**Background**
We are a brand of benchtop laboratory instruments and have our drives made under contract. Our next dosing and positioning units need a non-captive stepper linear actuator: the screw passes through the motor and slides, while our carriage guides it and keeps it from turning. We need 20,000 a year. The maker is a small-motor firm with metal cutting, pressing, casting, moulding, grinding, winding, finishing and assembly, and the usual suppliers of standard parts, magnets, springs and electronics.

**Goals**
- Thrust of 220 N both ways at low speed, 222 N at most; 120 N at 12.7 mm/s.
- A full step of 0.012192 mm, which our software counts in.
- Stroke of 100 mm.
- An optical encoder with 1,000 lines a turn.
- At most 0.15 mm of lost motion when a heavy load reverses.
- One million cycles at half thrust.

**Constraints**
- Mounting: NEMA 17, with a 22 mm recess and four M3 screws on a 31.04 mm square that enter 3.5 mm.
- The carriage takes an 8-32 UNC male end with at least 10 mm of thread.
- Housing: at most 55 mm behind the mounting face and within a 43 mm square, except on the underside, where it may reach 38 mm from the axis. Both cables leave there.
- The screw has a clear channel to 160 mm behind the mounting face.
- Mass: at most 300 g.
- Supply: our two-phase microstepping drive, 40 V, set to 0.7 A a phase, for a motor of 5 V and 7 W; 5 V for the encoder.
- Our motor cable ends in a JST PHR-4 plug, our encoder cable in a latching five-way Molex SL 50-57-9405.
- Indoors, dry, 10 to 40 °C, with full current applied continuously.

---

**From the step to the screw**

The step fixes the ratio of lead to steps per turn. With 200 steps the lead is 200 × 0.012192 = 2.4384 mm. With 400 steps it doubles to 4.877 mm; full thrust then takes about 240 N mm, more than one stack of this frame gives in motion. With 48 steps it falls to 0.585 mm; the motor must run at 1,300 rpm for 12.7 mm/s, and about three quarters of its work heats the nut. I take 200 steps, which means 312 rpm at that speed.

The screw is 5.54 mm Acme with two starts at 1.2192 mm pitch. A single start of the same lead would cut nearly twice as deep, to a root near 3.1 mm, with under a third of the bending stiffness of the 4.2 mm root I keep. Fully out, some 112 mm stands free of the nut. Pinned at both ends, that buckles at π² × 193,000 × 15.3 / 112² ≈ 2,300 N, ten times the load.

The lead angle is 8.9° and the greased friction angle about 6.5°. Full thrust takes 220 × 2.485 × tan 15.4° ≈ 151 N mm, and about 155 with the bearings.

**Torque within 55 mm**

A hybrid motor gives 200 steps directly: two toothed rotor halves, half a tooth pitch apart, with an axially magnetised ring between them. One 16 mm stack, two bells and the encoder come to 49.7 mm. A second stack of that length would make 65.7 mm, so one has to do.

- The rotor is 25 mm across with 50 teeth. It runs in a 25.12 mm bore with eight poles of six teeth.
- Each pole has 77 turns of 0.224 mm wire, 1.8 ohm. Four in series make 7.2 ohm: 5 V at 0.7 A, and 2 × 0.7² × 7.2 = 7 W.
- I estimate 290 N mm holding, at least 220 running slowly in microsteps and about 170 in full steps. Against 155, only microstepping leaves a comfortable reserve.

**Keeping a 0.06 mm air gap**

The torque rests on this gap. Tie screws alone can't centre the stack, as their holes have 0.4 mm of clearance. Instead, lips at the bells' corners hold the stack's ground corners in a 50.6 mm register, which is bored in the same chucking as the bearing seat. The bore is ground true to the corners and the rotor's teeth to its journals. Plays and run-outs at their limits add up to an estimated 0.057 mm, so the margin is a few micrometres. That doesn't yet show that the rotor runs free: magnetic side pull and growth with heat have to be added to the sum, and the fits tightened if they use up the rest.

**Thrust through the rotor**

The nut is fixed in a hollow brass sleeve that turns on two 699ZZ bearings, 9 × 20 × 6 mm. Thrust plus preload is 222 + 13 = 235 N. A quarter of the bearing's 1,080 N static rating is 270 N.

A push on the screw goes into a shoulder in the rear bell and through four M3 tie screws, about 59 N each with the preload. A pull goes through the front bearing and a shim into a threaded ring inside the pilot. A wave spring alone would give way to a 222 N pull, so it lies in a pocket of that ring, whose rim stops 0.02 mm short of the shim.

The nut is PA6, moulded into the sleeve and keyed by three cross holes. A bronze nut pressed in would need its thread cut true to the journals; moulding on a threaded core located in the sleeve does that at once. The straight flanks overlap over about 74 mm², so they carry 222 / 74 = 3 MPa. Backlash is 0.08 mm, to allow for the nylon's growth with heat and damp.

**Castings and sheets for 20,000 a year**

The bells are die-cast A380, then turned, drilled and tapped. They hold about 15 cm³; in zinc the actuator would gain some 60 g and pass 300 g. Casting asks for 3° of draft in the winding pockets.

The stacks are 0.5 mm M400-50A from progressive dies, interlocked by half-sheared pegs. The rotor's teeth stand a quarter pitch off the locating tab, so turning one half over gives the half-pitch offset with a single tooth pattern.

The slot insulators and the hood are moulded in PA6-GF30, the encoder housing in PBT-GF30. The sleeve, preload ring and encoder hub are turned. The screw is bought rolled, with its ends machined. The bearings, magnet, wave spring, code disc, optical module and screws are bought too.

**An encoder round a moving screw**

The screw comes out at the back, so the disc sits on a hub round the sleeve's 8 mm tail and the cover has an 11.1 mm hole. The module straddles the disc's edge with 0.8 mm clear on either side, and slides in flat along two pads. One of its 4,000 counts is 0.61 µm of screw travel. It measures the rotor, so it doesn't see the nut's backlash.

**Two plugs on the underside**

The phase ends are soldered to a small board on the rear insulator. Its tongue carries the motor socket out through a notch in the rear bell. A wedge-shaped hood backs up the board's glued end: after 0.2 to 0.3 mm of give, it passes plug forces from the tongue into the bell. Either way they go through the socket's four soldered legs. The encoder plug slides straight onto the module's five pins and latches in a guided shroud. No loose cable runs inside.

**Closing it up, and opening it again**

1. Mould the nut into the sleeve, bond on the sheets and the unmagnetised ring, grind the teeth and press on the bearings.
2. Insulate and wind the stator, then fit the board with its socket.
3. With the front bell pilot down and the preload ring screwed in one turn short, lay in spring and shim, then add stator, rotor, hood and rear bell, and tighten the tie screws.
4. Run the preload ring home with 0.05 N m and back it off 15°, which is 0.02 mm. Magnetise the rotor.
5. Fit the encoder, grease the nut and wind in the screw.

In service the screw, once freed from the carriage, winds out for fresh grease, and two screws open the encoder.

**Against the brief**

- 220 N at low speed: to be tested; estimated torque exceeds the need, and the bearings are within their limit, with 235 of 270 N at a load of 222 N. I still have to ask whether the 222 N also cap a stalled motor, which can exceed them.
- 120 N at 12.7 mm/s: to be tested; I expect about 133 N.
- Step of 0.012192 mm and 1,000 lines: met.
- Stroke of 100 mm: met. Fully back, the screw's shoulder clears the pilot by 1.3 mm, so the carriage's end must reach into the mounting plate; fully out, its rear end is still 1.5 mm inside the sleeve.
- Lost motion: to be tested; the sizes give 0.08 + 0.02 = 0.10 mm when new, before wear and elastic give.
- One million cycles: to be tested, above all with the PA6 nut at winding heat, whose wear over up to 200 km of travel, which is some 1,300 km of sliding in the thread, has to be worked out first.
- Mounting: met; 4.4 mm is free before an M3 screw meets the tie screw behind it.
- Carriage thread: met, 12.3 mm.
- Housing: met, 49.7 mm long, 42.1 mm wide and 33 mm below the axis.
- Channel: met, 144.7 mm.
- Mass: met, an estimated 260 to 280 g: about 125 for the stacks, 41 for the bells, 58 for screw, bearings, magnet and coils, and 50 for the rest.
- Supply: met, 5 V at 0.7 A a phase and 7 W for the motor, 5 V at 30 mA for the encoder.
- Motor plug: to be tested; it fits, but it bears 85 °C, only 45 K over the air at 40 °C.
- Encoder plug: to be tested; its guides leave 0.15 mm of play, and the latch has to be tried with the real housing.
- 40 °C at full continuous current: missed. The winding runs up to 75 K over the air and the encoder bears 100 °C, so above 25 °C the host must lower the current. To meet the brief, the module and disc must bear 40 + 75 = 115 °C; they will cost more, and the heat at both plugs has to be measured.
- 20,000 a year: the processes suit it; not costed.

Some weak spots remain, and the first two could drop a load on a hand. A heavy load can drive the screw back when current fails, since the lead angle exceeds the friction angle. The carriage needs a spring-applied brake that grips its guide whenever the current is off; its force and its room in the instrument have to be worked out. Nothing stops the screw from running out of the nut. A fixed stop on the guide must catch the carriage just past the outer end of its stroke, and a switch ahead of it must cut the drive, since a stalled motor can push with 220 × 290 / 155 ≈ 410 N and the bearings take 270 N. The stop and, for a jam elsewhere, the bearings still have to be tested at that thrust; the bearings must first give way to ones with a static rating of 4 × (410 + 13) ≈ 1,700 N. The thrust depends on the grease, and the nut's thread core must be proved on the first shots.

I haven't drawn the brake, the stop, its switch, the stronger bearings or the hotter-running encoder parts in the model below, and I won't release the actuator until all five are settled.

design.py (build123d, millimetres) builds the pieces and their assembly, and ends with product, the parts list, where each made piece names the folder of its shop programs. Its other words: bodies: what moves as one, the first standing still; joins: how the copies of a body hold; joints: a tree, each at 0 in the pose drawn; flexible: thin and springy; couples: gears, screws, belts and cables; cables: drawn only; order: each copy with the way it comes from, and how far; show: about six seconds of the product at work; stands: false if it is held, hung or bolted down; mounted: what a wall, door or bench holds; comes_out: pulls right out; in_place: wound, tied or threaded where it sits; yearly: how many are made in a year; spec: the ratings, loads, sizes and flows of such a product; lead: screwed in along its way; drives: what moves each axis; tools: tool points with their payload; tolerances: datums, sizes and fits that matter, by piece. Part 1 of 2:

FILE: design.py
"""Size 17 non-captive hybrid stepper linear actuator, 5 V, 0.012192 mm a step, with a 1000-line optical encoder."""

import math

from build123d import *


# The motor's frame: z along the screw toward its tip, z = 0 the mounting face, +y the underside.

# Frame; the front is NEMA 17
FRAME = 42.0
BOLT_SQUARE = 31.04
PILOT_D = 21.98  # NEMA 17 pilot, 22 +0 / -0.05
PILOT_H = 2.03
FRONT_L = 8.0
REAR_L = 9.0
BELL_CORNER_D = 54.4
BELL_CORNER_R = 1.0
FRONT_EDGE_R = 0.3
REAR_EDGE_R = 0.7
BELL_DRAFT = 1.5
LIP_H = 2.0  # corner lips that centre the stack
LIP_GAP = 29.0
REGISTER_D = 50.6
SEAT_STOCK = 0.4  # the lips' ends are cast down to this height
SEAT_RELIEF = 0.1
LEAD_IN = 0.3

# Inside the bells
CORE_DRAFT = 3.0
POCKET_AF = 38.4
POCKET_CORNER_R = 2.0
POCKET_FILLET = 0.9
FRONT_FLOOR = 2.4
REAR_FLOOR = 3.0
BEARING_HUB_D = 24.0
BEARING_SEAT_D = 20.006  # the middle of 20 H6
REAR_HOLE_D = 13.5
EAR_D, EAR_TOP = 4.0, 5.6
NOTCH_DEPTH = 7.0
NOTCH_W = 10.8  # at the outside; it widens inward
NOTCH_WEDGE = 30.0
NOTCH_FROM = 14.5

# Tie screws, with the head of ISO 7045
TIE_D, TIE_PITCH, TIE_L = 3.0, 0.5, 26.0
TIE_HEAD_D, TIE_HEAD_H = 5.6, 2.4
TIE_HOLE_D = 3.4
TIE_RECESS_D, TIE_RECESS_H = 6.4, 2.6

# Stator
SHEET = 0.5
STATOR_SHEETS = 32
STACK_CORNER_D = REGISTER_D - 0.01  # a transition fit in the bells' lips
POLES = 8
POLE_TEETH = 6
POLE_W = 3.2
YOKE_AF = 37.0
SHOE_AF = 28.0
SLOT_MOUTH = 1.3
AIR_GAP = 0.06
COAXIAL_TURNED, COAXIAL_GROUND = 0.025, 0.012  # zones for the round faces that set the air gap
TOOTH_GAP = 0.95
TOOTH_DEPTH = 0.65
INTERLOCK_D, INTERLOCK_H = 1.5, 0.25  # half-sheared pegs that hold a stack together
INTERLOCK_X, INTERLOCK_Y = 18.3, 11.6

# Insulators and coils
LINER_PLAY = 0.08
LINER_WALL = 0.88
LINER_DEPTH = 7.7
LINER_DRAFT = 0.5
SADDLE_H = 0.8
SADDLE_R = 0.5
FLANGE_H = 4.0
PIN_D, PIN_H, PIN_CIRCLE_R = 1.0, 1.1, 19.35  # on the outer flange's corners, out of the winding needle's way
COIL_FROM, COIL_TO = 15.05, 17.45  # from the axis
COIL_WINDOW = 5.3
COIL_BUILD = 2.8  # 57% full, and 1.45 from the next coil
WIRE_D, TURNS = 0.224, 77  # 0.252 over the enamel; 4.1 m and 1.8 ohm a coil, 7.2 ohm a phase

# Junction board, with a tongue that carries the motor's socket out through the rear bell
BOARD_T = 1.0
BOARD_AF = 36.6
BOARD_BORE_D = 27.6
BOARD_SPAN = 124.0
BOARD_NOTCH_D = 1.3  # round the insulator's pins
BOARD_CORNER_R = 0.5
NECK_W, TONGUE_W = 8.0, 11.2
TONGUE_FROM, TONGUE_TO = 22.2, 29.4  # from the axis
COIL_PAD_R = 16.3
PHASE_ENDS = {"A_START": (135, 128), "B_START": (180, 143), "A_END": (45, 37), "B_END": (90, 52)}  # angles of coil and pad, in the pins' order

# Motor socket JST S4B-PH-K, for the plug PHR-4, and its hood
SOCKET_W, SOCKET_L, SOCKET_H = 9.9, 7.6, 4.8
SOCKET_WALL, SOCKET_DEPTH = 0.5, 4.9
SOCKET_WING_W, SOCKET_WING_L = 0.7, 1.6
SOCKET_KEY_W = 4.8  # the plug's ribs run in this slot
SOCKET_PITCH, SOCKET_PIN, SOCKET_PIN_Z = 2.0, 0.5, 1.7
SOCKET_LEG_Y, SOCKET_LEG_L, SOCKET_HOLE_D = 1.35, 2.4, 0.75  # from the socket's back; the legs are clipped to this length
HOOD_WALL, HOOD_PLAY, HOOD_DRAFT = 1.2, 0.1, 0.5
HOOD_SUNK = 1.0  # below the rear face

# Rotor
ROTOR_D = 25.0
ROTOR_TEETH = 50
ROTOR_SHEETS = 13  # in each half
INTERLOCK_CIRCLE_R = 9.0
MAGNET_D, MAGNET_BORE, MAGNET_T = 23.5, 12.2, 3.0
SEAT_D = 12.0
KEY_W, KEY_FLOOR = 4.0, 5.1  # keyway for the sheets' tabs; its floor from the axis
KEY_CLEAR = 0.1  # under a tab
BOND_GAP = 0.02  # on the seat and across a tab, which so clocks each half within 0.1 degree
COLLAR_D, COLLAR_T = 13.2, 0.5
JOURNAL_D = 9.009  # m5, since the shaft is hollow
ENCODER_SEAT_D = 7.98
SLEEVE_BORE = 6.3  # 0.38 clear of the screw, which the nut lets tilt by 0.21 at the tail
SLEEVE_NOSE = 0.2  # past the front bearing
SLEEVE_TAIL = 13.2  # past the rear face
NUT_D, NUT_L = 7.8, 15.0
PEG_D, PEG_PITCH, PEGS = 3.0, 4.8, 3  # cross holes that the nut's plastic fills
GREASE_D, GREASE_W, GREASE_Z = 7.0, 2.0, 10.0  # a pocket in front of the nut

# Bearings 699ZZ and their preload
# Each is rated 1080 N at rest and takes a quarter of that, 270 N, along its axis; thrust and spring together are 235 N
BEARING_BORE, BEARING_D, BEARING_W = 9.0, 20.0, 6.0
INNER_RING_D, OUTER_RING_BORE = 12.0, 17.4
BEARING_EDGE, SHIELD_DEPTH = 0.3, 0.3
SHIM_D, SHIM_BORE, SHIM_T = 19.8, 12.8, 0.5
SHIM_CLEAR = 0.4  # to the end of the seat, for a short stack
WAVE_D, WAVE_BORE, WAVE_T, WAVE_H = 15.6, 12.8, 0.2, 1.4  # 1.88 high when free: at most 13 N and 870 MPa as fitted
RING_D, RING_PITCH = 18.0, 0.5
RING_BORE = 7.0
RING_POCKET_D = 15.8
RING_EDGE = 0.15
RING_STOP_GAP = 0.02  # the ring is run home with 0.05 N m, which is 25 N on the balls, and backed off 15 degrees
RING_SUNK = 0.25  # below the pilot's end, so that it stays inside on a short stack
SPANNER_D, SPANNER_SPAN = 1.6, 10.6

# Lead screw: Acme, two starts, right-handed
SCREW_D = 5.54
SCREW_ROOT_D = 4.2
PITCH = 1.2192
STARTS = 2
LEAD = STARTS * PITCH
FLANK_ANGLE = 29.0
ROOT_W = 0.42
CREST_R = 0.2
SCREW_L = 148.0
SCREW_END_CHAMFER = 0.75
TIP_D, TIP_PITCH, TIP_L = 4.166, 0.794, 13.5  # 8-32 UNC
TIP_CHAMFER = 0.6
NUT_MINOR_D, NUT_MAJOR_D = 4.4, 5.64
NUT_GROOVE_W = 0.51  # at its bottom; leaves 0.08 of backlash, for the nylon's change in length with heat and damp
NUT_MOUTH_D = 5.8
NUT_CORE_ALLOWANCE = 0.007  # on the lead and diameters of the mould's core: the nylon's shrinkage, less what warmth or damp gives back
SHOULDER_PITCHES = 47  # from the middle of the nut
STROKE = (-38.0, 62.0)
THRUST = 222.0

# Encoder; z runs back from the motor's rear face
ENC_W = 31.2
ENC_H = 16.7
ENC_BASE_T = 2.1
ENC_DRAFT = 1.5
ENC_HOLE_D = 11.1
ENC_SCREW_X, ENC_SCREW_Y = 11.7, 27.3
ENC_SINK_D = 5.7
ENC_EDGE_R = 0.2
ENC_WALL, ENC_FILLET = 1.5, 0.6
ENC_PLAY = 0.15  # a side, round the base's spigot, rim and bosses
SHROUD_END = 33.0
# The socket takes the latching five-way crimp housing Molex SL 50-57-9405, which stands 4 out of the shroud
PLUG_W, PLUG_T, PLUG_PLAY = 12.7, 2.54, 0.15
PLUG_SEAT = 22.8  # its nose, with 6 of each pin inside it
KEYWAY_W, KEYWAY_H = 7.6, 1.8  # for its ribs and latch; the latch's barb rises behind the cover's end wall
ENC_RIB, ENC_RIB_DRAFT, GUIDE_FROM = 1.0, 0.5, 25.4
ENC_MOUNT_SPAN = 23.5  # outside the rear bearing
ENC_MOUNT_D, ENC_MOUNT_PITCH, ENC_MOUNT_L = 2.0, 0.4, 5.0
ENC_MOUNT_HEAD_D, ENC_MOUNT_HEAD_H = 4.0, 1.6
ENC_MOUNT_HOLE_D = 2.4
ENC_MOUNT_THREAD, ENC_MOUNT_DRILLED = 3.6, 4.4
ENC_SPIGOT_H = 0.8
ENC_BASE_HOLE_D = 10.5
ENC_RIM_T, ENC_RIM_H, ENC_RIM_END = 1.1, 1.2, -3.0
ENC_BOSS_D, ENC_BOSS_H = 5.1, 5.4
COVER_SCREW_D, COVER_SCREW_L, COVER_SCREW_HEAD_D = 2.5, 14.0, 4.7
COVER_PILOT_D, COVER_HOLE_D = 2.15, 2.9
MODULE_W, MODULE_FROM, MODULE_TO, MODULE_H = 26.6, 8.5, 20.2, 10.2
MODULE_HOLE_X, MODULE_HOLE_Y, MODULE_HOLE_D = 10.5, 14.6, 2.7
MODULE_CORNER, MODULE_STOP_T, MODULE_STOP_H = 2.0, 1.0, 1.5  # its chamfered corners nest in two stops
MODULE_PAD_W, MODULE_PAD_L, MODULE_PAD_H, MODULE_PAD_R = 6.8, 9.0, 0.9, 2.0
MODULE_SCREW_D, MODULE_SCREW_PITCH, MODULE_SCREW_L = 2.184, 0.454, 12.7  # 2-56 UNC x 1/2
MODULE_SCREW_HEAD_D, MODULE_SCREW_HEAD_H = 4.2, 1.6
INSERT_D, INSERT_L = 3.2, 2.9  # the size of its hole; the knurl is 0.4 larger
MODULE_GAP, MODULE_THROAT, MODULE_MOUTH = 1.8, 13.4, 0.4
HEADER_PIN, HEADER_PITCH, HEADER_L, HEADER_Z = 0.64, 2.54, 8.6, 5.5
HEADER_PINS, HEADER_ROOT, HEADER_TAB = 5, 3.0, 1.5
DISC_D, DISC_BORE, DISC_T, DISC_Z = 25.4, 10.0, 0.2, 8.1
HUB_D, HUB_L, HUB_BORE, HUB_SPIGOT_H = 14.0, 5.7, 8.0, 0.8
HUB_LIP_BORE = 6.6
SET_SCREW_D, SET_SCREW_PITCH, SET_SCREW_L, SET_SCREW_KEY = 1.6, 0.35, 3.0, 0.7  # small, for the sleeve's thin wall

# Label
LABEL_W, LABEL_R, LABEL_T = 25.4, 3.2, 0.1
LABEL_Z = -15.6

# Places that follow from the sizes
STACK_L = STATOR_SHEETS * SHEET
BODY_L = FRONT_L + STACK_L + REAR_L
MIDDLE = -FRONT_L - STACK_L / 2
STATOR_BORE = ROTOR_D + 2 * AIR_GAP
TOOTH_ANGLE = 360 / ROTOR_TEETH
POLE_ANGLE = 360 / POLES
ROTOR_L = 2 * ROTOR_SHEETS * SHEET + MAGNET_T
BEARING_SPAN = ROTOR_L + 2 * COLLAR_T  # between the inner rings
FRONT_SHOULDER = -MIDDLE - BEARING_SPAN / 2  # from the front face
REAR_SEAT = BODY_L + MIDDLE - BEARING_SPAN / 2 - BEARING_W  # from the rear face
SHIM_FACE = FRONT_SHOULDER - BEARING_W - SHIM_T  # from the front face
RING_L = SHIM_FACE - RING_STOP_GAP + PILOT_H - RING_SUNK
RING_POCKET_H = WAVE_H - RING_STOP_GAP
THREAD_END = SHIM_FACE - SHIM_CLEAR
SLEEVE_FRONT = BEARING_SPAN / 2 + BEARING_W + SLEEVE_NOSE
SLEEVE_REAR = -(BODY_L + MIDDLE + SLEEVE_TAIL)
PEG_ZS = [PEG_PITCH * (k - (PEGS - 1) / 2) for k in range(PEGS)]
SOCKET_XS = [SOCKET_PITCH * (k - 1.5) for k in range(4)]
SCREW_Z = MIDDLE + SHOULDER_PITCHES * PITCH
DISC_SPIGOT_D = DISC_BORE - 0.04
HUB_STOP = SLEEVE_TAIL - DISC_Z - DISC_T
MODULE_Z = ENC_BASE_T + MODULE_PAD_H
PLUG_FLOOR = HEADER_Z - PLUG_T / 2 - PLUG_PLAY
PLUG_ROOF = HEADER_Z + PLUG_T / 2 + PLUG_PLAY
SHROUD_W = PLUG_W + 2 * (PLUG_PLAY + ENC_WALL)
AXIS_HEIGHT = SHROUD_END
ON_AXIS = (Align.CENTER, Align.CENTER, Align.MIN)


def slope(degrees):
    return math.tan(math.radians(degrees))


def polar(radius, degrees):
    return radius * math.cos(math.radians(degrees)), radius * math.sin(math.radians(degrees))


def octagon(across_flats, corner_r=0.0):
    """One flat behind each pole."""
    with BuildSketch() as sketch:
        RegularPolygon(across_flats / 2, POLES, major_radius=False, rotation=POLE_ANGLE / 2)
        if corner_r:
            fillet(sketch.vertices(), corner_r)
    return sketch.sketch


def turned(points):
    """A solid of revolution about z from (radius, z) points."""
    with BuildPart() as solid:
        with BuildSketch(Plane.XZ):
            Polygon(*points, align=None)
        revolve(axis=Axis.Z)
    return solid.part


def flat_ring(outside, bore, thickness, edge=0.0):
    with BuildPart() as ring:
        Cylinder(outside / 2, thickness, align=ON_AXIS)
        Cylinder(bore / 2, thickness, align=ON_AXIS, mode=Mode.SUBTRACT)
        if edge:
            chamfer(ring.edges().filter_by(GeomType.CIRCLE), edge)
    return ring.part


# End bells: z = 0 is the outer face, +z points to the stack


def bell_outside(length, edge_r):
    """The drafted block, up to the tops of the lips; FRAME wide where it meets the stack."""
    grown = 2 * LIP_H * slope(BELL_DRAFT)
    with BuildPart() as block:
        with BuildSketch(Plane.XY.offset(length + LIP_H)) as outline:
            Rectangle(FRAME + grown, FRAME + grown)
            Circle((BELL_CORNER_D + grown) / 2, mode=Mode.INTERSECT)
            fillet(outline.vertices(), BELL_CORNER_R)
        extrude(amount=-(length + LIP_H), taper=BELL_DRAFT)
        fillet(block.edges().group_by(Axis.Z)[0], edge_r)
    return block.part


def bell_casting(length, floor, hub_top, edge_r, ears=False):
    """What both bells share as cast: block, corner lips, winding pocket and bearing hub."""
    hub_h = hub_top - floor
    with BuildPart() as bell:
        add(bell_outside(length, edge_r))
        # Seat for the stack, open along the four flats
        with Locations((0, 0, length + SEAT_STOCK)):
            Cone(REGISTER_D / 2 - SEAT_STOCK, REGISTER_D / 2 - SEAT_STOCK + LIP_H * slope(2 * CORE_DRAFT), LIP_H, align=ON_AXIS, mode=Mode.SUBTRACT)
            Box(LIP_GAP, 2 * FRAME, LIP_H, align=ON_AXIS, mode=Mode.SUBTRACT)
            Box(2 * FRAME, LIP_GAP, LIP_H, align=ON_AXIS, mode=Mode.SUBTRACT)
        # Pocket for the end turns
        mouth = octagon(POCKET_AF + 2 * slope(CORE_DRAFT), POCKET_CORNER_R)
        extrude(Pos(0, 0, length + 1) * mouth, amount=floor - length - 1, taper=CORE_DRAFT, mode=Mode.SUBTRACT)
        # Bearing hub
        with Locations((0, 0, floor)):
            Cone(BEARING_HUB_D / 2 + hub_h * slope(CORE_DRAFT), BEARING_HUB_D / 2, hub_h, align=ON_AXIS)
        if ears:
            with Locations(Pos(0, 0, floor)), GridLocations(ENC_MOUNT_SPAN, 0, 2, 1):
                Cone(EAR_D / 2 + (EAR_TOP - floor) * slope(CORE_DRAFT), EAR_D / 2, EAR_TOP - floor, align=ON_AXIS)
        pocket_floor = bell.faces().filter_by(Plane.XY).filter_by_position(Axis.Z, floor - 0.01, floor + 0.01)
        fillet(pocket_floor.edges(), POCKET_FILLET)
    return bell.part


def register_outline(length):
    """(radius, z) of the turned seat: lead-in, register, relief for the stack's edge, face."""
    top, r = length + LIP_H, REGISTER_D / 2
    return [(r + LEAD_IN, top), (r, top - LEAD_IN), (r, length + SEAT_STOCK + LEAD_IN), (r + SEAT_RELIEF, length + SEAT_STOCK), (r + SEAT_RELIEF, length)]


def register(length):
    return turned([*register_outline(length), (0, length), (0, length + LIP_H)])


def notch_outline(play=0.0, inner=NOTCH_FROM, outer=FRAME / 2 + 1):
    """The hood's wedge, wider inside so that a pull on the plug seats it."""
    narrow = NOTCH_W / 2 - play
    wide = narrow + (FRAME - YOKE_AF) / 2 * slope(NOTCH_WEDGE)
    side = [(wide, inner), (wide, YOKE_AF / 2), (narrow, FRAME / 2), (narrow, outer)]
    return [*side, *[(-x, y) for x, y in reversed(side)]]


def hood_notch(**sizes):
    with BuildPart() as notch:
        with BuildSketch(Plane.XY.offset(REAR_L - NOTCH_DEPTH)):
            Polygon(*notch_outline(**sizes), align=None)
        extrude(amount=NOTCH_DEPTH + 1, taper=-CORE_DRAFT)
    return notch.part


def make_front_bell():
    seat, thread = BEARING_SEAT_D / 2, RING_D / 2
    with BuildPart() as bell:
        add(bell_casting(FRONT_L, FRONT_FLOOR, FRONT_SHOULDER, FRONT_EDGE_R))
        add(register(FRONT_L), mode=Mode.SUBTRACT)
        # NEMA 17 pilot
        add(turned([(0, 0), (PILOT_D / 2, 0), (PILOT_D / 2, LEAD_IN - PILOT_H), (PILOT_D / 2 - LEAD_IN, -PILOT_H), (0, -PILOT_H)]))
        # Thread for the preload ring; it runs out in the seat in which the front bearing and the shim slide
        add(turned([(0, -PILOT_H), (thread, -PILOT_H), (thread, THREAD_END), (seat, THREAD_END),
                    (seat, FRONT_SHOULDER - LEAD_IN), (seat + LEAD_IN, FRONT_SHOULDER), (0, FRONT_SHOULDER)]), mode=Mode.SUBTRACT)
        # M3 right through: mounting screws from the front, tie screws from behind
        with GridLocations(BOLT_SQUARE, BOLT_SQUARE, 2, 2):
            Hole(TIE_D / 2)
    return bell.part


def make_rear_bell():
    seat, hole, hub_top = BEARING_SEAT_D / 2, REAR_HOLE_D / 2, REAR_SEAT + BEARING_W
    with BuildPart() as bell:
        add(bell_casting(REAR_L, REAR_FLOOR, hub_top, REAR_EDGE_R, ears=True))
        add(register(REAR_L), mode=Mode.SUBTRACT)
        add(hood_notch(), mode=Mode.SUBTRACT)
        # Bearing seat with a shoulder for the outer ring; the hole centres the encoder base
        add(turned([(0, 0), (hole + LEAD_IN, 0), (hole, LEAD_IN), (hole, REAR_SEAT), (seat, REAR_SEAT),
                    (seat, hub_top - LEAD_IN), (seat + LEAD_IN, hub_top), (0, hub_top)]), mode=Mode.SUBTRACT)
        with Locations(Rot(180, 0, 0)):
            with GridLocations(BOLT_SQUARE, BOLT_SQUARE, 2, 2):
                CounterBoreHole(TIE_HOLE_D / 2, TIE_RECESS_D / 2, TIE_RECESS_H)
        # Blind M2 for the encoder base, in the ears beside the bearing seat
        with GridLocations(ENC_MOUNT_SPAN, 0, 2, 1):
            Cylinder((ENC_MOUNT_D - ENC_MOUNT_PITCH) / 2, ENC_MOUNT_DRILLED, align=ON_AXIS, mode=Mode.SUBTRACT)
            Cylinder(ENC_MOUNT_D / 2, ENC_MOUNT_THREAD, align=ON_AXIS, mode=Mode.SUBTRACT)
    return bell.part


# Stator


def tooth_gap(bottom_r, way):
    """A round-bottomed gap on +x that opens toward the air gap: way is -1 in the stator, +1 in the rotor."""
    with BuildSketch() as gap:
        with Locations((bottom_r + way * TOOTH_GAP, 0)):
            SlotOverall(2 * TOOTH_GAP, TOOTH_GAP)
    return gap.sketch


def stator_gap_angles():
    """The teeth of a pole have the rotor's pitch; from pole to pole they shift by a quarter of it."""
    return [pole * POLE_ANGLE + (k - POLE_TEETH / 2) * TOOTH_ANGLE for pole in range(POLES) for k in range(1, POLE_TEETH)]


def winding_slots():
    with BuildSketch() as slots:
        add(octagon(YOKE_AF))
        add(octagon(SHOE_AF), mode=Mode.SUBTRACT)
        with PolarLocations(YOKE_AF / 2, POLES):
            Rectangle(YOKE_AF - SHOE_AF + 2, POLE_W, mode=Mode.SUBTRACT)
    return slots.sketch


STATOR_INTERLOCKS = [(sx * x, sy * y) for x, y in ((INTERLOCK_X, INTERLOCK_Y), (INTERLOCK_Y, INTERLOCK_X)) for sx in (-1, 1) for sy in (-1, 1)]
ROTOR_INTERLOCKS = [polar(INTERLOCK_CIRCLE_R, angle) for angle in range(45, 360, 90)]


def interlocked(blank, spots, end):
    """A peg above and a pit below at each spot; the end sheet of a stack is pierced there instead."""
    with BuildPart() as sheet:
        add(blank)
        with Locations(*spots):
            Cylinder(INTERLOCK_D / 2, SHEET if end else INTERLOCK_H, align=ON_AXIS, mode=Mode.SUBTRACT)
            if not end:
                with Locations((0, 0, SHEET)):
                    Cylinder(INTERLOCK_D / 2, INTERLOCK_H, align=ON_AXIS)
    return sheet.part


def stator_blank():
    with BuildPart() as sheet:
        with BuildSketch():
            Rectangle(FRAME, FRAME)
            Circle(STACK_CORNER_D / 2, mode=Mode.INTERSECT)
            # Bore, slots and teeth
            Circle(STATOR_BORE / 2, mode=Mode.SUBTRACT)
            add(winding_slots(), mode=Mode.SUBTRACT)
            with PolarLocations(SHOE_AF / 2, POLES, POLE_ANGLE / 2):
                Rectangle(4, SLOT_MOUTH, mode=Mode.SUBTRACT)
            with Locations(*[Rot(0, 0, angle) for angle in stator_gap_angles()]):
                add(tooth_gap(STATOR_BORE / 2 + TOOTH_DEPTH, -1), mode=Mode.SUBTRACT)
            with GridLocations(BOLT_SQUARE, BOLT_SQUARE, 2, 2):
                Circle(TIE_HOLE_D / 2, mode=Mode.SUBTRACT)
        extrude(amount=SHEET)
    return sheet.part


def make_stator_lamination():
    return interlocked(stator_blank(), STATOR_INTERLOCKS, end=False)


def make_stator_end_lamination():
    return interlocked(stator_blank(), STATOR_INTERLOCKS, end=True)


def octagon_prism(across_flats, z_from, z_to, way):
    """Drafted from its size at z_from: way -1 narrows toward z_to, +1 widens."""
    end = across_flats + way * 2 * abs(z_to - z_from) * slope(LINER_DRAFT)
    with BuildPart() as prism:
        loft([Pos(0, 0, z_from) * octagon(across_flats), Pos(0, 0, z_to) * octagon(end)], ruled=True)
    return prism.part


def radial_bar(r_from, r_to, z_from, w_from, z_to, w_to, top_r=0.0):
    """A bar along +x with drafted sides."""
    with BuildPart() as bar:
        with BuildSketch(Plane.YZ.offset(r_from)) as section:
            Polygon((-w_from / 2, z_from), (w_from / 2, z_from), (w_to / 2, z_to), (-w_to / 2, z_to), align=None)
            if top_r:
                fillet(section.vertices().group_by(Axis.Y)[-1], top_r)
        extrude(amount=r_to - r_from, dir=(1, 0, 0))
    return bar.part


def winding_room():
    """What the insulator leaves free for the wire: the channel for the end turns and the eight slot windows."""
    lean = 2 * slope(LINER_DRAFT)
    wall = 2 * (LINER_PLAY + LINER_WALL)
    height = FLANGE_H + LINER_DEPTH
    with BuildPart() as room:
        add(octagon_prism(YOKE_AF - wall + FLANGE_H * lean, FLANGE_H, -LINER_DEPTH, -1))
        add(octagon_prism(SHOE_AF + wall - FLANGE_H * lean, FLANGE_H, -LINER_DEPTH, 1), mode=Mode.SUBTRACT)
        saddle = radial_bar(SHOE_AF / 2, YOKE_AF / 2, -LINER_DEPTH, POLE_W + wall + LINER_DEPTH * lean, SADDLE_H, POLE_W + wall - SADDLE_H * lean, SADDLE_R)
        with PolarLocations(0, POLES):
            add(saddle, mode=Mode.SUBTRACT)
        # The slots' outer corners are filled just enough to carry the pins
        with Locations(*[Rot(0, 0, (k + 0.5) * POLE_ANGLE) for k in range(POLES)]):
            foot = PIN_CIRCLE_R - PIN_D / 2 - LINER_PLAY
            add(radial_bar(foot, foot + PIN_D, -LINER_DEPTH, 3 * PIN_D, FLANGE_H, 3 * PIN_D), mode=Mode.SUBTRACT)
        # Mouths for the winding needle
        mouth = radial_bar(SHOE_AF / 2, SHOE_AF / 2 + 2.6, -LINER_DEPTH, SLOT_MOUTH, FLANGE_H, SLOT_MOUTH + height * lean)
        with PolarLocations(0, POLES, POLE_ANGLE / 2):
            add(mouth)
    return room.part


def make_slot_insulator():
    # z = 0 lies on the end of the stack; the liners reach down into the slots
    lean = 2 * slope(LINER_DRAFT)
    with BuildPart() as insulator:
        for z in (FLANGE_H, -LINER_DEPTH):
            add(octagon_prism(YOKE_AF - 2 * LINER_PLAY, 0, z, -1))
            add(octagon_prism(SHOE_AF + 2 * LINER_PLAY, 0, z, 1), mode=Mode.SUBTRACT)
        pole = POLE_W + 2 * LINER_PLAY
        with PolarLocations(0, POLES):
            add(radial_bar(SHOE_AF / 2 - 1, YOKE_AF / 2 + 1, -LINER_DEPTH, pole + LINER_DEPTH * lean, 0, pole), mode=Mode.SUBTRACT)
        add(winding_room(), mode=Mode.SUBTRACT)
        # Pins: the wires between the coils run round them, and two locate the board
        with Locations((0, 0, FLANGE_H)), PolarLocations(PIN_CIRCLE_R, POLES, POLE_ANGLE / 2):
            Cylinder(PIN_D / 2, PIN_H, align=ON_AXIS)
    return insulator.part


def make_coil():
    # The winding on the pole at +x, about the middle of the stack; its turns are drawn as one ring
    length = STACK_L + 2 * SADDLE_H
    with BuildPart() as coil:
        with BuildSketch(Plane.YZ.offset(COIL_FROM)):
            RectangleRounded(COIL_WINDOW + 2 * COIL_BUILD, length + 2 * COIL_BUILD, SADDLE_R + COIL_BUILD)
            RectangleRounded(COIL_WINDOW, length, SADDLE_R, mode=Mode.SUBTRACT)
        extrude(amount=COIL_TO - COIL_FROM)
        fillet(coil.faces().filter_by(Axis.X).sort_by(Axis.X)[0].outer_wire().edges(), SADDLE_R)
    return coil.part


BOARD_NOTCHES = [polar(PIN_CIRCLE_R, 90 + side * POLE_ANGLE / 2) for side in (-1, 1)]
SOCKET_LEGS = [(x, TONGUE_FROM + SOCKET_LEG_Y) for x in SOCKET_XS]
FROM_Y = (Align.CENTER, Align.MIN)


def board_outline():
    """A sector over the three lower poles, a neck between the hood's legs, and the tongue."""
    with BuildSketch() as outline:
        add(octagon(BOARD_AF))
        Circle(BOARD_BORE_D / 2, mode=Mode.SUBTRACT)
        Polygon((0, 0), polar(FRAME, 90 - BOARD_SPAN / 2), (0, FRAME), polar(FRAME, 90 + BOARD_SPAN / 2), align=None, mode=Mode.INTERSECT)
        with Locations((0, COIL_PAD_R)):
            Rectangle(NECK_W, TONGUE_TO - COIL_PAD_R, align=FROM_Y)
        with Locations((0, TONGUE_FROM)):
            Rectangle(TONGUE_W, TONGUE_TO - TONGUE_FROM, align=FROM_Y)
        fillet(outline.vertices().filter_by(lambda corner: abs(abs(corner.X) - NECK_W / 2) < 0.01), BOARD_CORNER_R)
        with Locations(*BOARD_NOTCHES):
            Circle(BOARD_NOTCH_D / 2, mode=Mode.SUBTRACT)
    return outline.sketch


def make_junction_board():
    # Copper side away from the coils; the socket hangs on the other side
    with BuildPart() as board:
        extrude(board_outline(), amount=BOARD_T)
        with Locations(*SOCKET_LEGS):
            Hole(SOCKET_HOLE_D / 2)
    return board.part


def make_motor_socket():
    # Side-entry header, drawn as one piece with its pins; it hangs under z = 0 and opens toward +y
    hanging = (Align.CENTER, Align.MIN, Align.MAX)
    with BuildPart() as socket:
        Box(SOCKET_W, SOCKET_L, SOCKET_H, align=hanging)
        Box(SOCKET_W - 2 * SOCKET_WING_W, SOCKET_WING_L, SOCKET_H, align=hanging, mode=Mode.SUBTRACT)
        with Locations((0, SOCKET_L - SOCKET_DEPTH, -SOCKET_WALL)):
            Box(SOCKET_W - 2 * SOCKET_WALL, SOCKET_DEPTH, SOCKET_H - 2 * SOCKET_WALL, align=hanging, mode=Mode.SUBTRACT)
            Box(SOCKET_KEY_W, SOCKET_DEPTH, SOCKET_H, align=hanging, mode=Mode.SUBTRACT)
        with Locations(*[(x, SOCKET_LEG_Y - SOCKET_PIN / 2, -SOCKET_PIN_Z) for x in SOCKET_XS]):
            Box(SOCKET_PIN, SOCKET_DEPTH, SOCKET_PIN, align=(Align.CENTER, Align.MIN, Align.CENTER))
            Box(SOCKET_PIN, SOCKET_PIN, SOCKET_PIN_Z + SOCKET_LEG_L, align=(Align.CENTER, Align.MIN, Align.MIN))
    return socket.part


# The hood, in the rear bell's coordinates: its roof is toward z = 0, and it is open toward the stack
HOOD_RIM = REAR_L - HOOD_PLAY
HOOD_FROM = YOKE_AF / 2 + HOOD_PLAY
HOOD_SHOULDER = FRAME / 2 + HOOD_PLAY
HOOD_END = TONGUE_TO + HOOD_PLAY + HOOD_WALL
HOOD_W = TONGUE_W + 2 * (HOOD_PLAY + HOOD_WALL)
BOARD_Z = REAR_L - FLANGE_H  # the board's face toward the stack


def hood_block(width, y_from, y_to, z_from, z_to):
    """Drafted from its size at z_from: it narrows toward the roof."""
    with BuildPart() as block:
        with BuildSketch(Plane.XY.offset(z_from)):
            with Locations((0, y_from)):
                Rectangle(width, y_to - y_from, align=FROM_Y)
        extrude(amount=z_to - z_from, taper=math.copysign(HOOD_DRAFT, z_from - z_to))
    return block.part


def hood_outside():
    with BuildPart() as outside:
        add(hood_block(HOOD_W, HOOD_FROM, TONGUE_FROM, HOOD_RIM, REAR_L - NOTCH_DEPTH))
        add(hood_notch(play=HOOD_PLAY), mode=Mode.INTERSECT)
        add(hood_block(HOOD_W, HOOD_SHOULDER, HOOD_END, HOOD_RIM, HOOD_SUNK))
    return outside.part


def hood_room():
    ledge, width = BOARD_Z - BOARD_T - HOOD_PLAY, TONGUE_W + 2 * HOOD_PLAY
    with BuildPart() as room:
        # The board's neck and tongue, the plug's way in, and a pocket for the soldered legs
        add(hood_block(NECK_W + 4 * HOOD_PLAY, HOOD_FROM - 1, TONGUE_FROM, ledge, REAR_L))
        add(hood_block(width, TONGUE_FROM - HOOD_PLAY, TONGUE_TO + HOOD_PLAY, ledge, REAR_L))
        add(hood_block(width, TONGUE_FROM, HOOD_END + 1, BOARD_Z - HOOD_PLAY, REAR_L))
        add(hood_block(SOCKET_W, TONGUE_FROM + HOOD_PLAY, TONGUE_TO, ledge, HOOD_SUNK + HOOD_WALL))
    return room.part


def make_socket_hood():
    # Covers the solder side and shuts the notch. The tongue lies between its legs and its end wall, so that a push or
    # a pull on the plug goes through its shoulders or its wedge into the rear bell
    with BuildPart() as hood:
        add(hood_outside())
        add(hood_room(), mode=Mode.SUBTRACT)
    return hood.part


# Rotor: z = 0 is the middle of the stack


def keyway(width, floor):
    with BuildSketch() as way:
        with Locations((0, floor)):
            Rectangle(width, COLLAR_D, align=FROM_Y)
    return way.sketch


def seat_section(play=0.0, clear=0.0):
    """Round, less the keyway on +y."""
    with BuildSketch() as section:
        Circle((SEAT_D + play) / 2)
        add(keyway(KEY_W - play, KEY_FLOOR + clear), mode=Mode.SUBTRACT)
    return section.sketch


def pegs():
    with BuildPart() as holes:
        with BuildSketch(Plane.XZ):
            with Locations(*[(0, z) for z in PEG_ZS]):
                Circle(PEG_D / 2)
        extrude(amount=SEAT_D, both=True)
    return holes.part


def sleeve_outline():
    """(radius, z) from the front end to the rear."""
    journal, seat, half = JOURNAL_D / 2, SEAT_D / 2, BEARING_SPAN / 2
    collar, tail = ROTOR_L / 2, ENCODER_SEAT_D / 2
    journal_end = -half - BEARING_W - SLEEVE_NOSE
    return [(journal - LEAD_IN, SLEEVE_FRONT), (journal, SLEEVE_FRONT - LEAD_IN), (journal, half), (COLLAR_D / 2, half), (COLLAR_D / 2, collar),
            (seat, collar), (seat, LEAD_IN - half), (seat - LEAD_IN, -half), (journal, -half), (journal, journal_end),
            (tail, journal_end - (journal - tail)), (tail, SLEEVE_REAR + LEAD_IN), (tail - LEAD_IN, SLEEVE_REAR)]


def make_rotor_sleeve():
    # Hollow shaft with two journals and the encoder's 8 mm seat
    bore = SLEEVE_BORE / 2
    with BuildPart() as sleeve:
        add(turned([*sleeve_outline(), (bore, SLEEVE_REAR), (bore, SLEEVE_FRONT - LEAD_IN), (bore + LEAD_IN, SLEEVE_FRONT)]))
        # Chamber for the nut, and the cross holes through which it is moulded and by which it is keyed
        Cylinder(NUT_D / 2, NUT_L, mode=Mode.SUBTRACT)
        add(pegs(), mode=Mode.SUBTRACT)
        with Locations((0, 0, GREASE_Z)):
            Cylinder(GREASE_D / 2, GREASE_W, align=ON_AXIS, mode=Mode.SUBTRACT)
        extrude(keyway(KEY_W, KEY_FLOOR), amount=BEARING_SPAN / 2, both=True, mode=Mode.SUBTRACT)
    return sleeve.part


def groove_section(bottom_d, bottom_w, open_d):
    """(radius, z) of an Acme groove's corners."""
    open_w = bottom_w + abs(open_d - bottom_d) * slope(FLANK_ANGLE / 2)
    return [(bottom_d / 2, -bottom_w / 2), (open_d / 2, -open_w / 2), (open_d / 2, open_w / 2), (bottom_d / 2, bottom_w / 2)]


def one_turn(section):
    """A section on +x at z = 0, swept once round the helix."""
    with BuildPart() as groove:
        with BuildLine() as turn:
            Helix(LEAD, LEAD, SCREW_D / 2)
        sweep(Plane.XZ * section, path=turn.line, is_frenet=True)
    return groove.part


def nut_blank():
    """What the plastic fills of the sleeve."""
    with BuildPart() as blank:
        add(pegs())
        extrude(seat_section(), amount=NUT_L, both=True, mode=Mode.INTERSECT)
        Cylinder(NUT_D / 2, NUT_L)
    return blank.part


def make_nut():
    # Moulded inside the sleeve on an oversize threaded core, so that its flanks keep their skin; it shrinks to the screw's lead and tight onto its outer pegs
    reach = math.ceil(NUT_L / 2 / PITCH) + 1
    with BuildPart() as nut:
        add(nut_blank())
        Hole(NUT_MINOR_D / 2)
        chamfer(nut.edges().filter_by(GeomType.CIRCLE).filter_by(lambda edge: abs(edge.radius - NUT_MINOR_D / 2) < 0.01), (NUT_MOUTH_D - NUT_MINOR_D) / 2)
        with BuildSketch(mode=Mode.PRIVATE) as section:
            Polygon(*groove_section(NUT_MAJOR_D, NUT_GROOVE_W, NUT_MINOR_D - 0.2), align=None)
        groove = one_turn(section.sketch)
        with Locations(*[(0, 0, (k + 0.5) * PITCH) for k in range(-reach - STARTS, reach)]):
            add(groove, mode=Mode.SUBTRACT)
    return nut.part


def make_grease():
    # The store in the sleeve's pocket; the film on the screw and in the nut is not drawn
    return flat_ring(GREASE_D, NUT_MOUTH_D, GREASE_W)


def rotor_gap_angles():
    """A quarter pitch off the tab: turned over, a sheet's teeth stand half a pitch further on."""
    return [(k + 0.25) * TOOTH_ANGLE for k in range(ROTOR_TEETH)]


def rotor_blank():
    with BuildPart() as sheet:
        with BuildSketch():
            Circle(ROTOR_D / 2)
            add(seat_section(BOND_GAP, KEY_CLEAR), mode=Mode.SUBTRACT)
            with Locations(*[Rot(0, 0, angle) for angle in rotor_gap_angles()]):
                add(tooth_gap(ROTOR_D / 2 - TOOTH_DEPTH, 1), mode=Mode.SUBTRACT)
        extrude(amount=SHEET)
    return sheet.part


def make_rotor_lamination():
    # Fifty teeth
    return interlocked(rotor_blank(), ROTOR_INTERLOCKS, end=False)


def make_rotor_end_lamination():
    return interlocked(rotor_blank(), ROTOR_INTERLOCKS, end=True)


def make_ring_magnet():
    # Sintered to order and fitted unmagnetised; it is magnetised in the closed motor
    return flat_ring(MAGNET_D, MAGNET_BORE, MAGNET_T, 0.2)


def make_bearing_inner_ring():
    return flat_ring(INNER_RING_D, BEARING_BORE, BEARING_W, BEARING_EDGE)


def make_bearing_outer_ring():
    """With the balls and both shields, which lie below its faces."""
    outside, inside, land, w = BEARING_D / 2, INNER_RING_D / 2 + 0.05, OUTER_RING_BORE / 2, BEARING_W
    side = [(inside, SHIELD_DEPTH), (land, SHIELD_DEPTH), (land, 0), (outside - BEARING_EDGE, 0), (outside, BEARING_EDGE)]
    return turned([*side, *[(r, w - z) for r, z in reversed(side)]])


def make_shim():
    # Takes the spring and the ring's thrust to the outer ring, and clears the inner one
    return flat_ring(SHIM_D, SHIM_BORE, SHIM_T)


def make_wave_spring():
    rise = (WAVE_H - WAVE_T) / 2
    waves = [Edge.make_spline([(*polar(d / 2, a), rise + rise * math.cos(math.radians(3 * a))) for a in range(0, 360, 10)], periodic=True) for d in (WAVE_BORE, WAVE_D)]
    with BuildPart() as spring:
        extrude(Face.make_surface_from_curves(*waves), amount=WAVE_T, dir=(0, 0, 1))
    return spring.part


SPANNER_HOLES = [(side * SPANNER_SPAN / 2, 0) for side in (-1, 1)]


def make_preload_ring():
    # The pocket holds and centres the wave spring; the rim round it, at z = 0, takes a pull on the screw
    thread, pocket, bore = RING_D / 2, RING_POCKET_D / 2, RING_BORE / 2
    with BuildPart() as ring:
        add(turned([(bore, RING_POCKET_H), (pocket, RING_POCKET_H), (pocket, RING_EDGE), (pocket + RING_EDGE, 0), (thread - LEAD_IN, 0), (thread, LEAD_IN),
                    (thread, RING_L - LEAD_IN), (thread - LEAD_IN, RING_L), (bore + LEAD_IN, RING_L), (bore, RING_L - LEAD_IN)]))
        with Locations(*SPANNER_HOLES):
            Hole(SPANNER_D / 2)
    return ring.part


def rolled_groove():
    """The screw's groove in section: its flanks run out in the round shoulders of the crests."""
    lean, run_out = FLANK_ANGLE / 2, 12.0
    centre_r = SCREW_D / 2 - CREST_R * math.cos(math.radians(2 * run_out))
    centre_z = ROOT_W / 2 + (centre_r - SCREW_ROOT_D / 2) * slope(lean) + CREST_R / math.cos(math.radians(lean))
    start, middle, end = (Vector(centre_r, centre_z) + Vector(*polar(CREST_R, angle)) for angle in (lean - 90, -45, -run_out))
    outside = SCREW_D / 2 + CREST_R
    with BuildSketch() as section:
        with BuildLine():
            Line((SCREW_ROOT_D / 2, ROOT_W / 2), start)
            ThreePointArc(start, middle, end)
            Line(end, (outside, end.Y))
            mirror(about=Plane.XZ)
            Line((SCREW_ROOT_D / 2, -ROOT_W / 2), (SCREW_ROOT_D / 2, ROOT_W / 2))
            Line((outside, -end.Y), (outside, end.Y))
        make_face()
    return section.sketch


def screw_length(z_from, z_to):
    """The screw between two heights; z = 0 is the shoulder behind the 8-32 UNC tip."""
    crest, tip = SCREW_D / 2, TIP_D / 2
    with BuildPart() as length:
        add(turned([(0, -SCREW_L), (crest - SCREW_END_CHAMFER, -SCREW_L), (crest, SCREW_END_CHAMFER - SCREW_L), (crest, -LEAD_IN),
                    (crest - LEAD_IN, 0), (tip, 0), (tip, TIP_L - TIP_CHAMFER), (tip - TIP_CHAMFER, TIP_L), (0, TIP_L)]))
        with Locations((0, 0, z_from)):
            Box(2 * SCREW_D, 2 * SCREW_D, z_to - z_from, align=ON_AXIS, mode=Mode.INTERSECT)
        groove = one_turn(rolled_groove())
        with Locations(*[(0, 0, k * PITCH) for k in range(math.floor(z_from / PITCH) - STARTS, min(math.ceil(z_to / PITCH), 0) + 1)]):
            add(groove, mode=Mode.SUBTRACT)
    return length.part.solid()


def make_lead_screw():
    # One unbroken thread, rolled on long bar, which burnishes its flanks; its two ends are drawn, and a pattern of like lengths between them
    first, step = -2.25 * PITCH, 9 * PITCH
    count = math.floor((SCREW_L + first) / step)
    middle = screw_length(first - step, first)
    lengths = [*[Pos(0, 0, -k * step) * middle for k in range(count)], screw_length(-SCREW_L - 1, first - count * step)]
    with BuildPart() as screw:
        add(screw_length(first, TIP_L + 1).fuse(*lengths, glue=True), clean=False)
    return screw.part




def encoder_outline(inset=0.0):
    """Round about the shaft, square at the connector end."""
    corner_r = ENC_W / 2 - ENC_SCREW_X
    with BuildSketch() as outline:
        Circle(ENC_W / 2 - inset)
        Rectangle(ENC_W - 2 * inset, ENC_SCREW_Y + corner_r - inset, align=(Align.CENTER, Align.MIN))
        fillet(outline.vertices().group_by(Axis.Y)[-1], corner_r - inset)
    return outline.sketch


def encoder_shell(height, inset=0.0, past=0.0):
    """Body and connector shroud, drafted from the seam, upward or downward. The cover's shroud has a raised keyway."""
    steps = [(SHROUD_W, PLUG_ROOF), (KEYWAY_W + 2 * ENC_WALL, PLUG_ROOF + KEYWAY_H)] if height > 0 else [(SHROUD_W, -ENC_WALL)]
    with BuildPart() as shell:
        extrude(Pos(0, 0, ENC_BASE_T) * encoder_outline(inset), amount=height, taper=ENC_DRAFT)
        for width, roof in steps:
            with BuildSketch(Plane.XY.offset(ENC_BASE_T)):
                with Locations((0, ENC_SCREW_Y)):
                    Rectangle(width - 2 * inset, SHROUD_END + past - ENC_SCREW_Y, align=FROM_Y)
            extrude(amount=roof + ENC_WALL - inset - ENC_BASE_T, taper=ENC_RIB_DRAFT)
    return shell.part


COVER_SCREWS = [(side * ENC_SCREW_X, ENC_SCREW_Y) for side in (-1, 1)]
MODULE_HOLES = [(side * MODULE_HOLE_X, MODULE_HOLE_Y) for side in (-1, 1)]
MODULE_CORNERS = [(side, side * (MODULE_W - MODULE_CORNER) / 2, MODULE_FROM + MODULE_CORNER / 2) for side in (-1, 1)]

def make_encoder_base():
    rim_r = ENC_W / 2 - ENC_WALL - ENC_PLAY
    with BuildPart() as base:
        add(encoder_shell(-ENC_BASE_T))
        # Spigot in the rear bell; within its play the base is centred on the sleeve before it is screwed down
        Cylinder(REAR_HOLE_D / 2 - ENC_PLAY, ENC_SPIGOT_H, align=(Align.CENTER, Align.CENTER, Align.MAX))
        chamfer(base.edges().group_by(Axis.Z)[0], LEAD_IN)
        # Rim and bosses that locate the cover
        with BuildSketch(Plane.XY.offset(ENC_BASE_T)):
            Circle(rim_r)
            Circle(rim_r - ENC_RIM_T, mode=Mode.SUBTRACT)
            with Locations((0, ENC_RIM_END)):
                Rectangle(ENC_W, ENC_W, align=(Align.CENTER, Align.MAX), mode=Mode.INTERSECT)
        extrude(amount=ENC_RIM_H)
        with Locations((0, 0, ENC_BASE_T)), Locations(*COVER_SCREWS):
            Cone(ENC_BOSS_D / 2, ENC_BOSS_D / 2 - ENC_BOSS_H * slope(ENC_DRAFT), ENC_BOSS_H, align=ON_AXIS)
        chamfer(base.edges().group_by(Axis.Z)[-1], LEAD_IN)
        # Two pads for the module, each with the hole for an insert
        with BuildSketch(Plane.XY.offset(ENC_BASE_T)):
            with Locations(*[(x, MODULE_TO - MODULE_PAD_L / 2) for x, _ in MODULE_HOLES]):
                RectangleRounded(MODULE_PAD_W, MODULE_PAD_L, MODULE_PAD_R)
        extrude(amount=MODULE_PAD_H)
        # Two stops in a vee: the module slides flat along its pads, over the disc, until its corners nest in them
        with BuildSketch(Plane.XY.offset(ENC_BASE_T)):
            with Locations(*[Pos(x, y) * Rot(0, 0, side * 45) for side, x, y in MODULE_CORNERS]):
                Rectangle(MODULE_CORNER, MODULE_STOP_T, align=(Align.CENTER, Align.MAX))
        extrude(amount=MODULE_PAD_H + MODULE_STOP_H)
        # Three rails and a sill hold the plug level with the pins, and shut it out the wrong way up
        floor_w = PLUG_W - 2 * PLUG_PLAY
        with BuildSketch(Plane.XY.offset(ENC_BASE_T)):
            with Locations((0, GUIDE_FROM)), GridLocations((floor_w - ENC_RIB) / 2, 0, 3, 1):
                Rectangle(ENC_RIB, SHROUD_END - ENC_RIB - GUIDE_FROM, align=FROM_Y)
            with Locations((0, SHROUD_END - ENC_WALL - PLUG_PLAY)):
                Rectangle(floor_w, ENC_WALL, align=FROM_Y)
        extrude(amount=PLUG_FLOOR - ENC_BASE_T)
        chamfer(base.edges().filter_by(Axis.X).filter_by_position(Axis.Z, PLUG_FLOOR - 0.01, PLUG_FLOOR + 0.01).sort_by(Axis.Y)[-1], 2 * LEAD_IN)
        with Locations(*MODULE_HOLES):
            Hole(INSERT_D / 2)
        Hole(ENC_BASE_HOLE_D / 2)
        with GridLocations(ENC_MOUNT_SPAN, 0, 2, 1):
            Hole(ENC_MOUNT_HOLE_D / 2)
        with Locations(*COVER_SCREWS):
            Hole(COVER_PILOT_D / 2)
    return base.part


def cover_room():
    # The hollow of the cover, less its screw pillars
    ceiling = ENC_H - ENC_WALL
    with BuildPart() as room:
        add(encoder_shell(ceiling - ENC_BASE_T, ENC_WALL, past=1))
        fillet(room.edges().group_by(Axis.Z)[-1], ENC_FILLET)
        for x, y in COVER_SCREWS:
            with BuildSketch(Plane.XY.offset(ENC_BASE_T + ENC_BOSS_H)):
                with Locations((x + math.copysign(ENC_BOSS_D / 2, x), y + ENC_BOSS_D / 2)):
                    RectangleRounded(2 * ENC_BOSS_D, 2 * ENC_BOSS_D, ENC_BOSS_D / 2)
            extrude(amount=ceiling - ENC_BASE_T - ENC_BOSS_H, taper=-1, mode=Mode.SUBTRACT)
        # A wall that ends above the pins is the plug's seat
        with BuildSketch(Plane.XY.offset(HEADER_Z + HEADER_PIN / 2 + LEAD_IN)):
            with Locations((0, PLUG_SEAT)):
                Rectangle(PLUG_W, ENC_RIB, align=(Align.CENTER, Align.MAX))
        extrude(amount=ceiling - HEADER_Z, taper=-ENC_RIB_DRAFT, mode=Mode.SUBTRACT)
        # Sockets for the base's bosses
        socket = ENC_BOSS_D / 2 + ENC_PLAY
        with Locations((0, 0, ENC_BASE_T)), Locations(*COVER_SCREWS):
            Cone(socket, socket - ENC_BOSS_H * slope(ENC_DRAFT), ENC_BOSS_H, align=ON_AXIS)
    return room.part


def make_encoder_cover():
    pillar_h = ENC_H - ENC_BASE_T - ENC_BOSS_H
    with BuildPart() as cover:
        add(encoder_shell(ENC_H - ENC_BASE_T))
        fillet(cover.edges().group_by(Axis.Z)[-1], ENC_EDGE_R)
        add(cover_room(), mode=Mode.SUBTRACT)
        with Locations((0, 0, ENC_H)):
            Hole(ENC_HOLE_D / 2)
            with Locations(*COVER_SCREWS):
                CounterSinkHole(COVER_HOLE_D / 2, ENC_SINK_D / 2, counter_sink_angle=90)
                Cone(COVER_HOLE_D / 2, COVER_HOLE_D / 2 + pillar_h * slope(0.6), pillar_h, align=(Align.CENTER, Align.CENTER, Align.MAX), mode=Mode.SUBTRACT)
    return cover.part


def make_encoder_hub():
    # z = 0 is the face that the disc is glued to; the lip stops on the sleeve's end and sets the disc's height
    outside, bore, spigot = HUB_D / 2, HUB_BORE / 2, DISC_SPIGOT_D / 2
    with BuildPart() as hub:
        add(turned([(bore + LEAD_IN, -HUB_SPIGOT_H), (spigot, -HUB_SPIGOT_H), (spigot, 0), (outside, 0), (outside, HUB_L - LEAD_IN),
                    (outside - LEAD_IN, HUB_L), (HUB_LIP_BORE / 2, HUB_L), (HUB_LIP_BORE / 2, HUB_STOP), (bore, HUB_STOP), (bore, LEAD_IN - HUB_SPIGOT_H)]))
        with BuildSketch(Plane.XZ):
            with Locations((0, HUB_L / 2)):
                Circle(SET_SCREW_D / 2)
        extrude(amount=HUB_D, mode=Mode.SUBTRACT)
    return hub.part


def make_code_disc():
    # Disc and module bear 100 C. The winding runs up to 75 K over the air and the hub below that: in air over 25 C the host lowers the current
    return flat_ring(DISC_D, DISC_BORE, DISC_T)


def make_optical_module():
    # Lamp above the disc, detector below it, five pins toward the shroud; in the encoder's coordinates
    with BuildPart() as module:
        with Locations((0, MODULE_FROM, MODULE_Z)):
            Box(MODULE_W, MODULE_TO - MODULE_FROM, MODULE_H, align=(Align.CENTER, Align.MIN, Align.MIN))
        chamfer(module.edges().filter_by(Axis.Z).group_by(Axis.Y)[0], MODULE_CORNER)
        with Locations((0, 0, DISC_Z + DISC_T / 2)):
            Cylinder(MODULE_THROAT, MODULE_GAP, mode=Mode.SUBTRACT)
        jaws = module.edges().filter_by(Axis.X).group_by(Axis.Y)[0].filter_by_position(Axis.Z, DISC_Z - MODULE_GAP, DISC_Z + MODULE_GAP)
        chamfer(jaws, MODULE_MOUTH)
        with Locations(*MODULE_HOLES):
            Hole(MODULE_HOLE_D / 2)
        pin = make_module_pin()
        with Locations((0, MODULE_TO, HEADER_Z)), GridLocations(HEADER_PITCH, 0, HEADER_PINS, 1):
            add(pin, mode=Mode.SUBTRACT)
    return module.part


def make_module_pin():
    # One of five at 2.54 mm: ground, index (unused), A, +5 V, B
    with BuildPart() as pin:
        with Locations((0, -HEADER_ROOT, 0)):
            Box(HEADER_PIN, HEADER_ROOT + HEADER_L, HEADER_PIN, align=(Align.CENTER, Align.MIN, Align.CENTER))
            # The lead frame's tab, buried in the module
            Box(HEADER_TAB, HEADER_TAB, HEADER_PIN, align=(Align.CENTER, Align.MIN, Align.CENTER))
        chamfer(pin.edges().group_by(Axis.Y)[-1], HEADER_PIN / 4)
    return pin.part


def make_label():
    """Self-adhesive film across the stack and both bells."""
    with BuildPart() as label:
        with BuildSketch():
            RectangleRounded(LABEL_W, LABEL_W, LABEL_R)
        extrude(amount=LABEL_T)
    return label.part


# Screws


def cross_recess(width, depth):
    """Opens upward from its point at z = -depth."""
    with BuildPart() as recess:
        with Locations((0, 0, -depth)):
            Cone(width / 6, width / 2, depth, align=ON_AXIS)
        with BuildSketch():
            Rectangle(width, width / 4.5)
            Rectangle(width / 4.5, width)
        extrude(amount=-depth, mode=Mode.INTERSECT)
    return recess.part


def pan_head_screw(d, length, head_d, head_h):
    point = 0.12 * d
    with BuildPart() as screw:
        with BuildSketch(Plane.XZ):
            with BuildLine():
                Polyline((0.29 * head_d, head_h), (0, head_h), (0, -length), (d / 2 - point, -length), (d / 2, point - length), (d / 2, 0), (head_d / 2, 0), (head_d / 2, 0.45 * head_h))
                RadiusArc((head_d / 2, 0.45 * head_h), (0.29 * head_d, head_h), -0.7 * head_h)
            make_face()
        revolve(axis=Axis.Z)
        with Locations((0, 0, head_h)):
            add(cross_recess(d, 0.7 * head_h), mode=Mode.SUBTRACT)
    return screw.part


def make_tie_screw():
    return pan_head_screw(TIE_D, TIE_L, TIE_HEAD_D, TIE_HEAD_H)


def make_base_screw():
    return pan_head_screw(ENC_MOUNT_D, ENC_MOUNT_L, ENC_MOUNT_HEAD_D, ENC_MOUNT_HEAD_H)


def make_module_screw():
    return pan_head_screw(MODULE_SCREW_D, MODULE_SCREW_L, MODULE_SCREW_HEAD_D, MODULE_SCREW_HEAD_H)


def make_module_insert():
    return flat_ring(INSERT_D, MODULE_SCREW_D, INSERT_L)


def make_cover_screw():
    shank, head = COVER_SCREW_D / 2, COVER_SCREW_HEAD_D / 2
    with BuildPart() as screw:
        add(turned([(0, 0), (head, 0), (shank, shank - head), (shank, LEAD_IN - COVER_SCREW_L), (shank - LEAD_IN, -COVER_SCREW_L), (0, -COVER_SCREW_L)]))
        add(cross_recess(COVER_SCREW_D, 1.4), mode=Mode.SUBTRACT)
    return screw.part


def make_set_screw():
    shank = SET_SCREW_D / 2
    with BuildPart() as screw:
        add(turned([(0, 0), (shank, 0), (shank, LEAD_IN - SET_SCREW_L), (shank - LEAD_IN, -SET_SCREW_L), (0, -SET_SCREW_L)]))
        with BuildSketch():
            RegularPolygon(SET_SCREW_KEY / 2, 6, major_radius=False)
        extrude(amount=-SET_SCREW_D / 2, mode=Mode.SUBTRACT)
    return screw.part


MOTOR = Location((0, 0, AXIS_HEIGHT), (-90, 0, 0))
TURNED_OVER = Rot(0, 180, 0)
FRONT = MOTOR * TURNED_OVER
CENTRE = MOTOR * Pos(0, 0, MIDDLE)
STACK_REAR = CENTRE * TURNED_OVER * Pos(0, 0, STACK_L / 2)
STACK_FRONT = CENTRE * Pos(0, 0, STACK_L / 2)
REAR = MOTOR * Pos(0, 0, -BODY_L)
ENCODER = REAR * TURNED_OVER
HUB = ENCODER * Pos(0, 0, DISC_Z + DISC_T)
HALVES = [CENTRE, CENTRE * TURNED_OVER]
BEARINGS = [half * Pos(0, 0, BEARING_SPAN / 2) for half in HALVES]


def point(frame, x, y, z):
    return [round(v, 3) for v in (frame * Pos(x, y, z)).position]


def waypoint(frame, place, direction):
    way = (frame * Pos(*direction)).position - frame.position
    return ["frame", point(frame, *place), [round(v, 3) for v in way.normalized()]]


def coil_link(start):
    # The wire from the coil at that angle to the next of its phase, outside the two pins between them
    top, over = SADDLE_H + COIL_BUILD, FLANGE_H + (0.3 if start % 90 == 0 else 0.7)
    mid, outside = (COIL_FROM + COIL_TO) / 2, PIN_CIRCLE_R + PIN_D / 2 + WIRE_D / 2
    spots = [(mid, 0, top + WIRE_D / 2), (outside, 0.5, over), (outside * math.cos(math.radians(POLE_ANGLE / 2)), 1, over), (outside, 1.5, over), (mid, 2, top + WIRE_D / 2)]
    return {"d": WIRE_D, "finish": "copper", "through": [
        waypoint(STACK_FRONT, (*polar(r, start + k * POLE_ANGLE), z), (*polar(1, start + k * POLE_ANGLE + 90), 0)) for r, k, z in spots]}


def phase_end(coil_angle, pad_angle):
    # The wire from a phase's first or last coil to its pad: round the board's end, or through a slot mouth and round its inner edge
    mid, on_board = (COIL_FROM + COIL_TO) / 2, FLANGE_H + BOARD_T + WIRE_D / 2
    way = math.copysign(1, pad_angle - coil_angle)
    along = lambda angle: (*polar(1, angle + way * 90), 0)
    if abs(coil_angle - 90) > BOARD_SPAN / 2:
        edge = 90 - way * (BOARD_SPAN / 2 + 3)
        spots = [(mid, coil_angle, SADDLE_H + COIL_BUILD + WIRE_D / 2, along(coil_angle)), (COIL_PAD_R, edge, on_board + WIRE_D, along(edge))]
    else:
        mouth = coil_angle + way * POLE_ANGLE / 2
        spots = [(mid + 1, mouth - way * 3, SADDLE_H + 1, along(mouth)),
                 (SHOE_AF / 2 + 1, mouth, FLANGE_H - 1, (*polar(-1, mouth), 0)),
                 (BOARD_BORE_D / 2 - 2 * WIRE_D, mouth, FLANGE_H + BOARD_T / 2, (0, 0, 1)),
                 (BOARD_BORE_D / 2 + 0.5, mouth, on_board + WIRE_D, (*polar(1, mouth), 0))]
    spots.append((COIL_PAD_R, pad_angle, on_board, (*polar(1, pad_angle + math.copysign(90, pad_angle - spots[-1][1])), 0)))
    return {"d": WIRE_D, "finish": "copper", "through": [waypoint(STACK_REAR, (*polar(r, angle), z), heading) for r, angle, z, heading in spots]}


if __name__ == "__main__":
    stator_sheet, rotor_sheet, coil = make_stator_lamination(), make_rotor_lamination(), make_coil()
    insulator, tie_screw, base_screw, cover_screw = make_slot_insulator(), make_tie_screw(), make_base_screw(), make_cover_screw()
    inner_ring, outer_ring = make_bearing_inner_ring(), make_bearing_outer_ring()
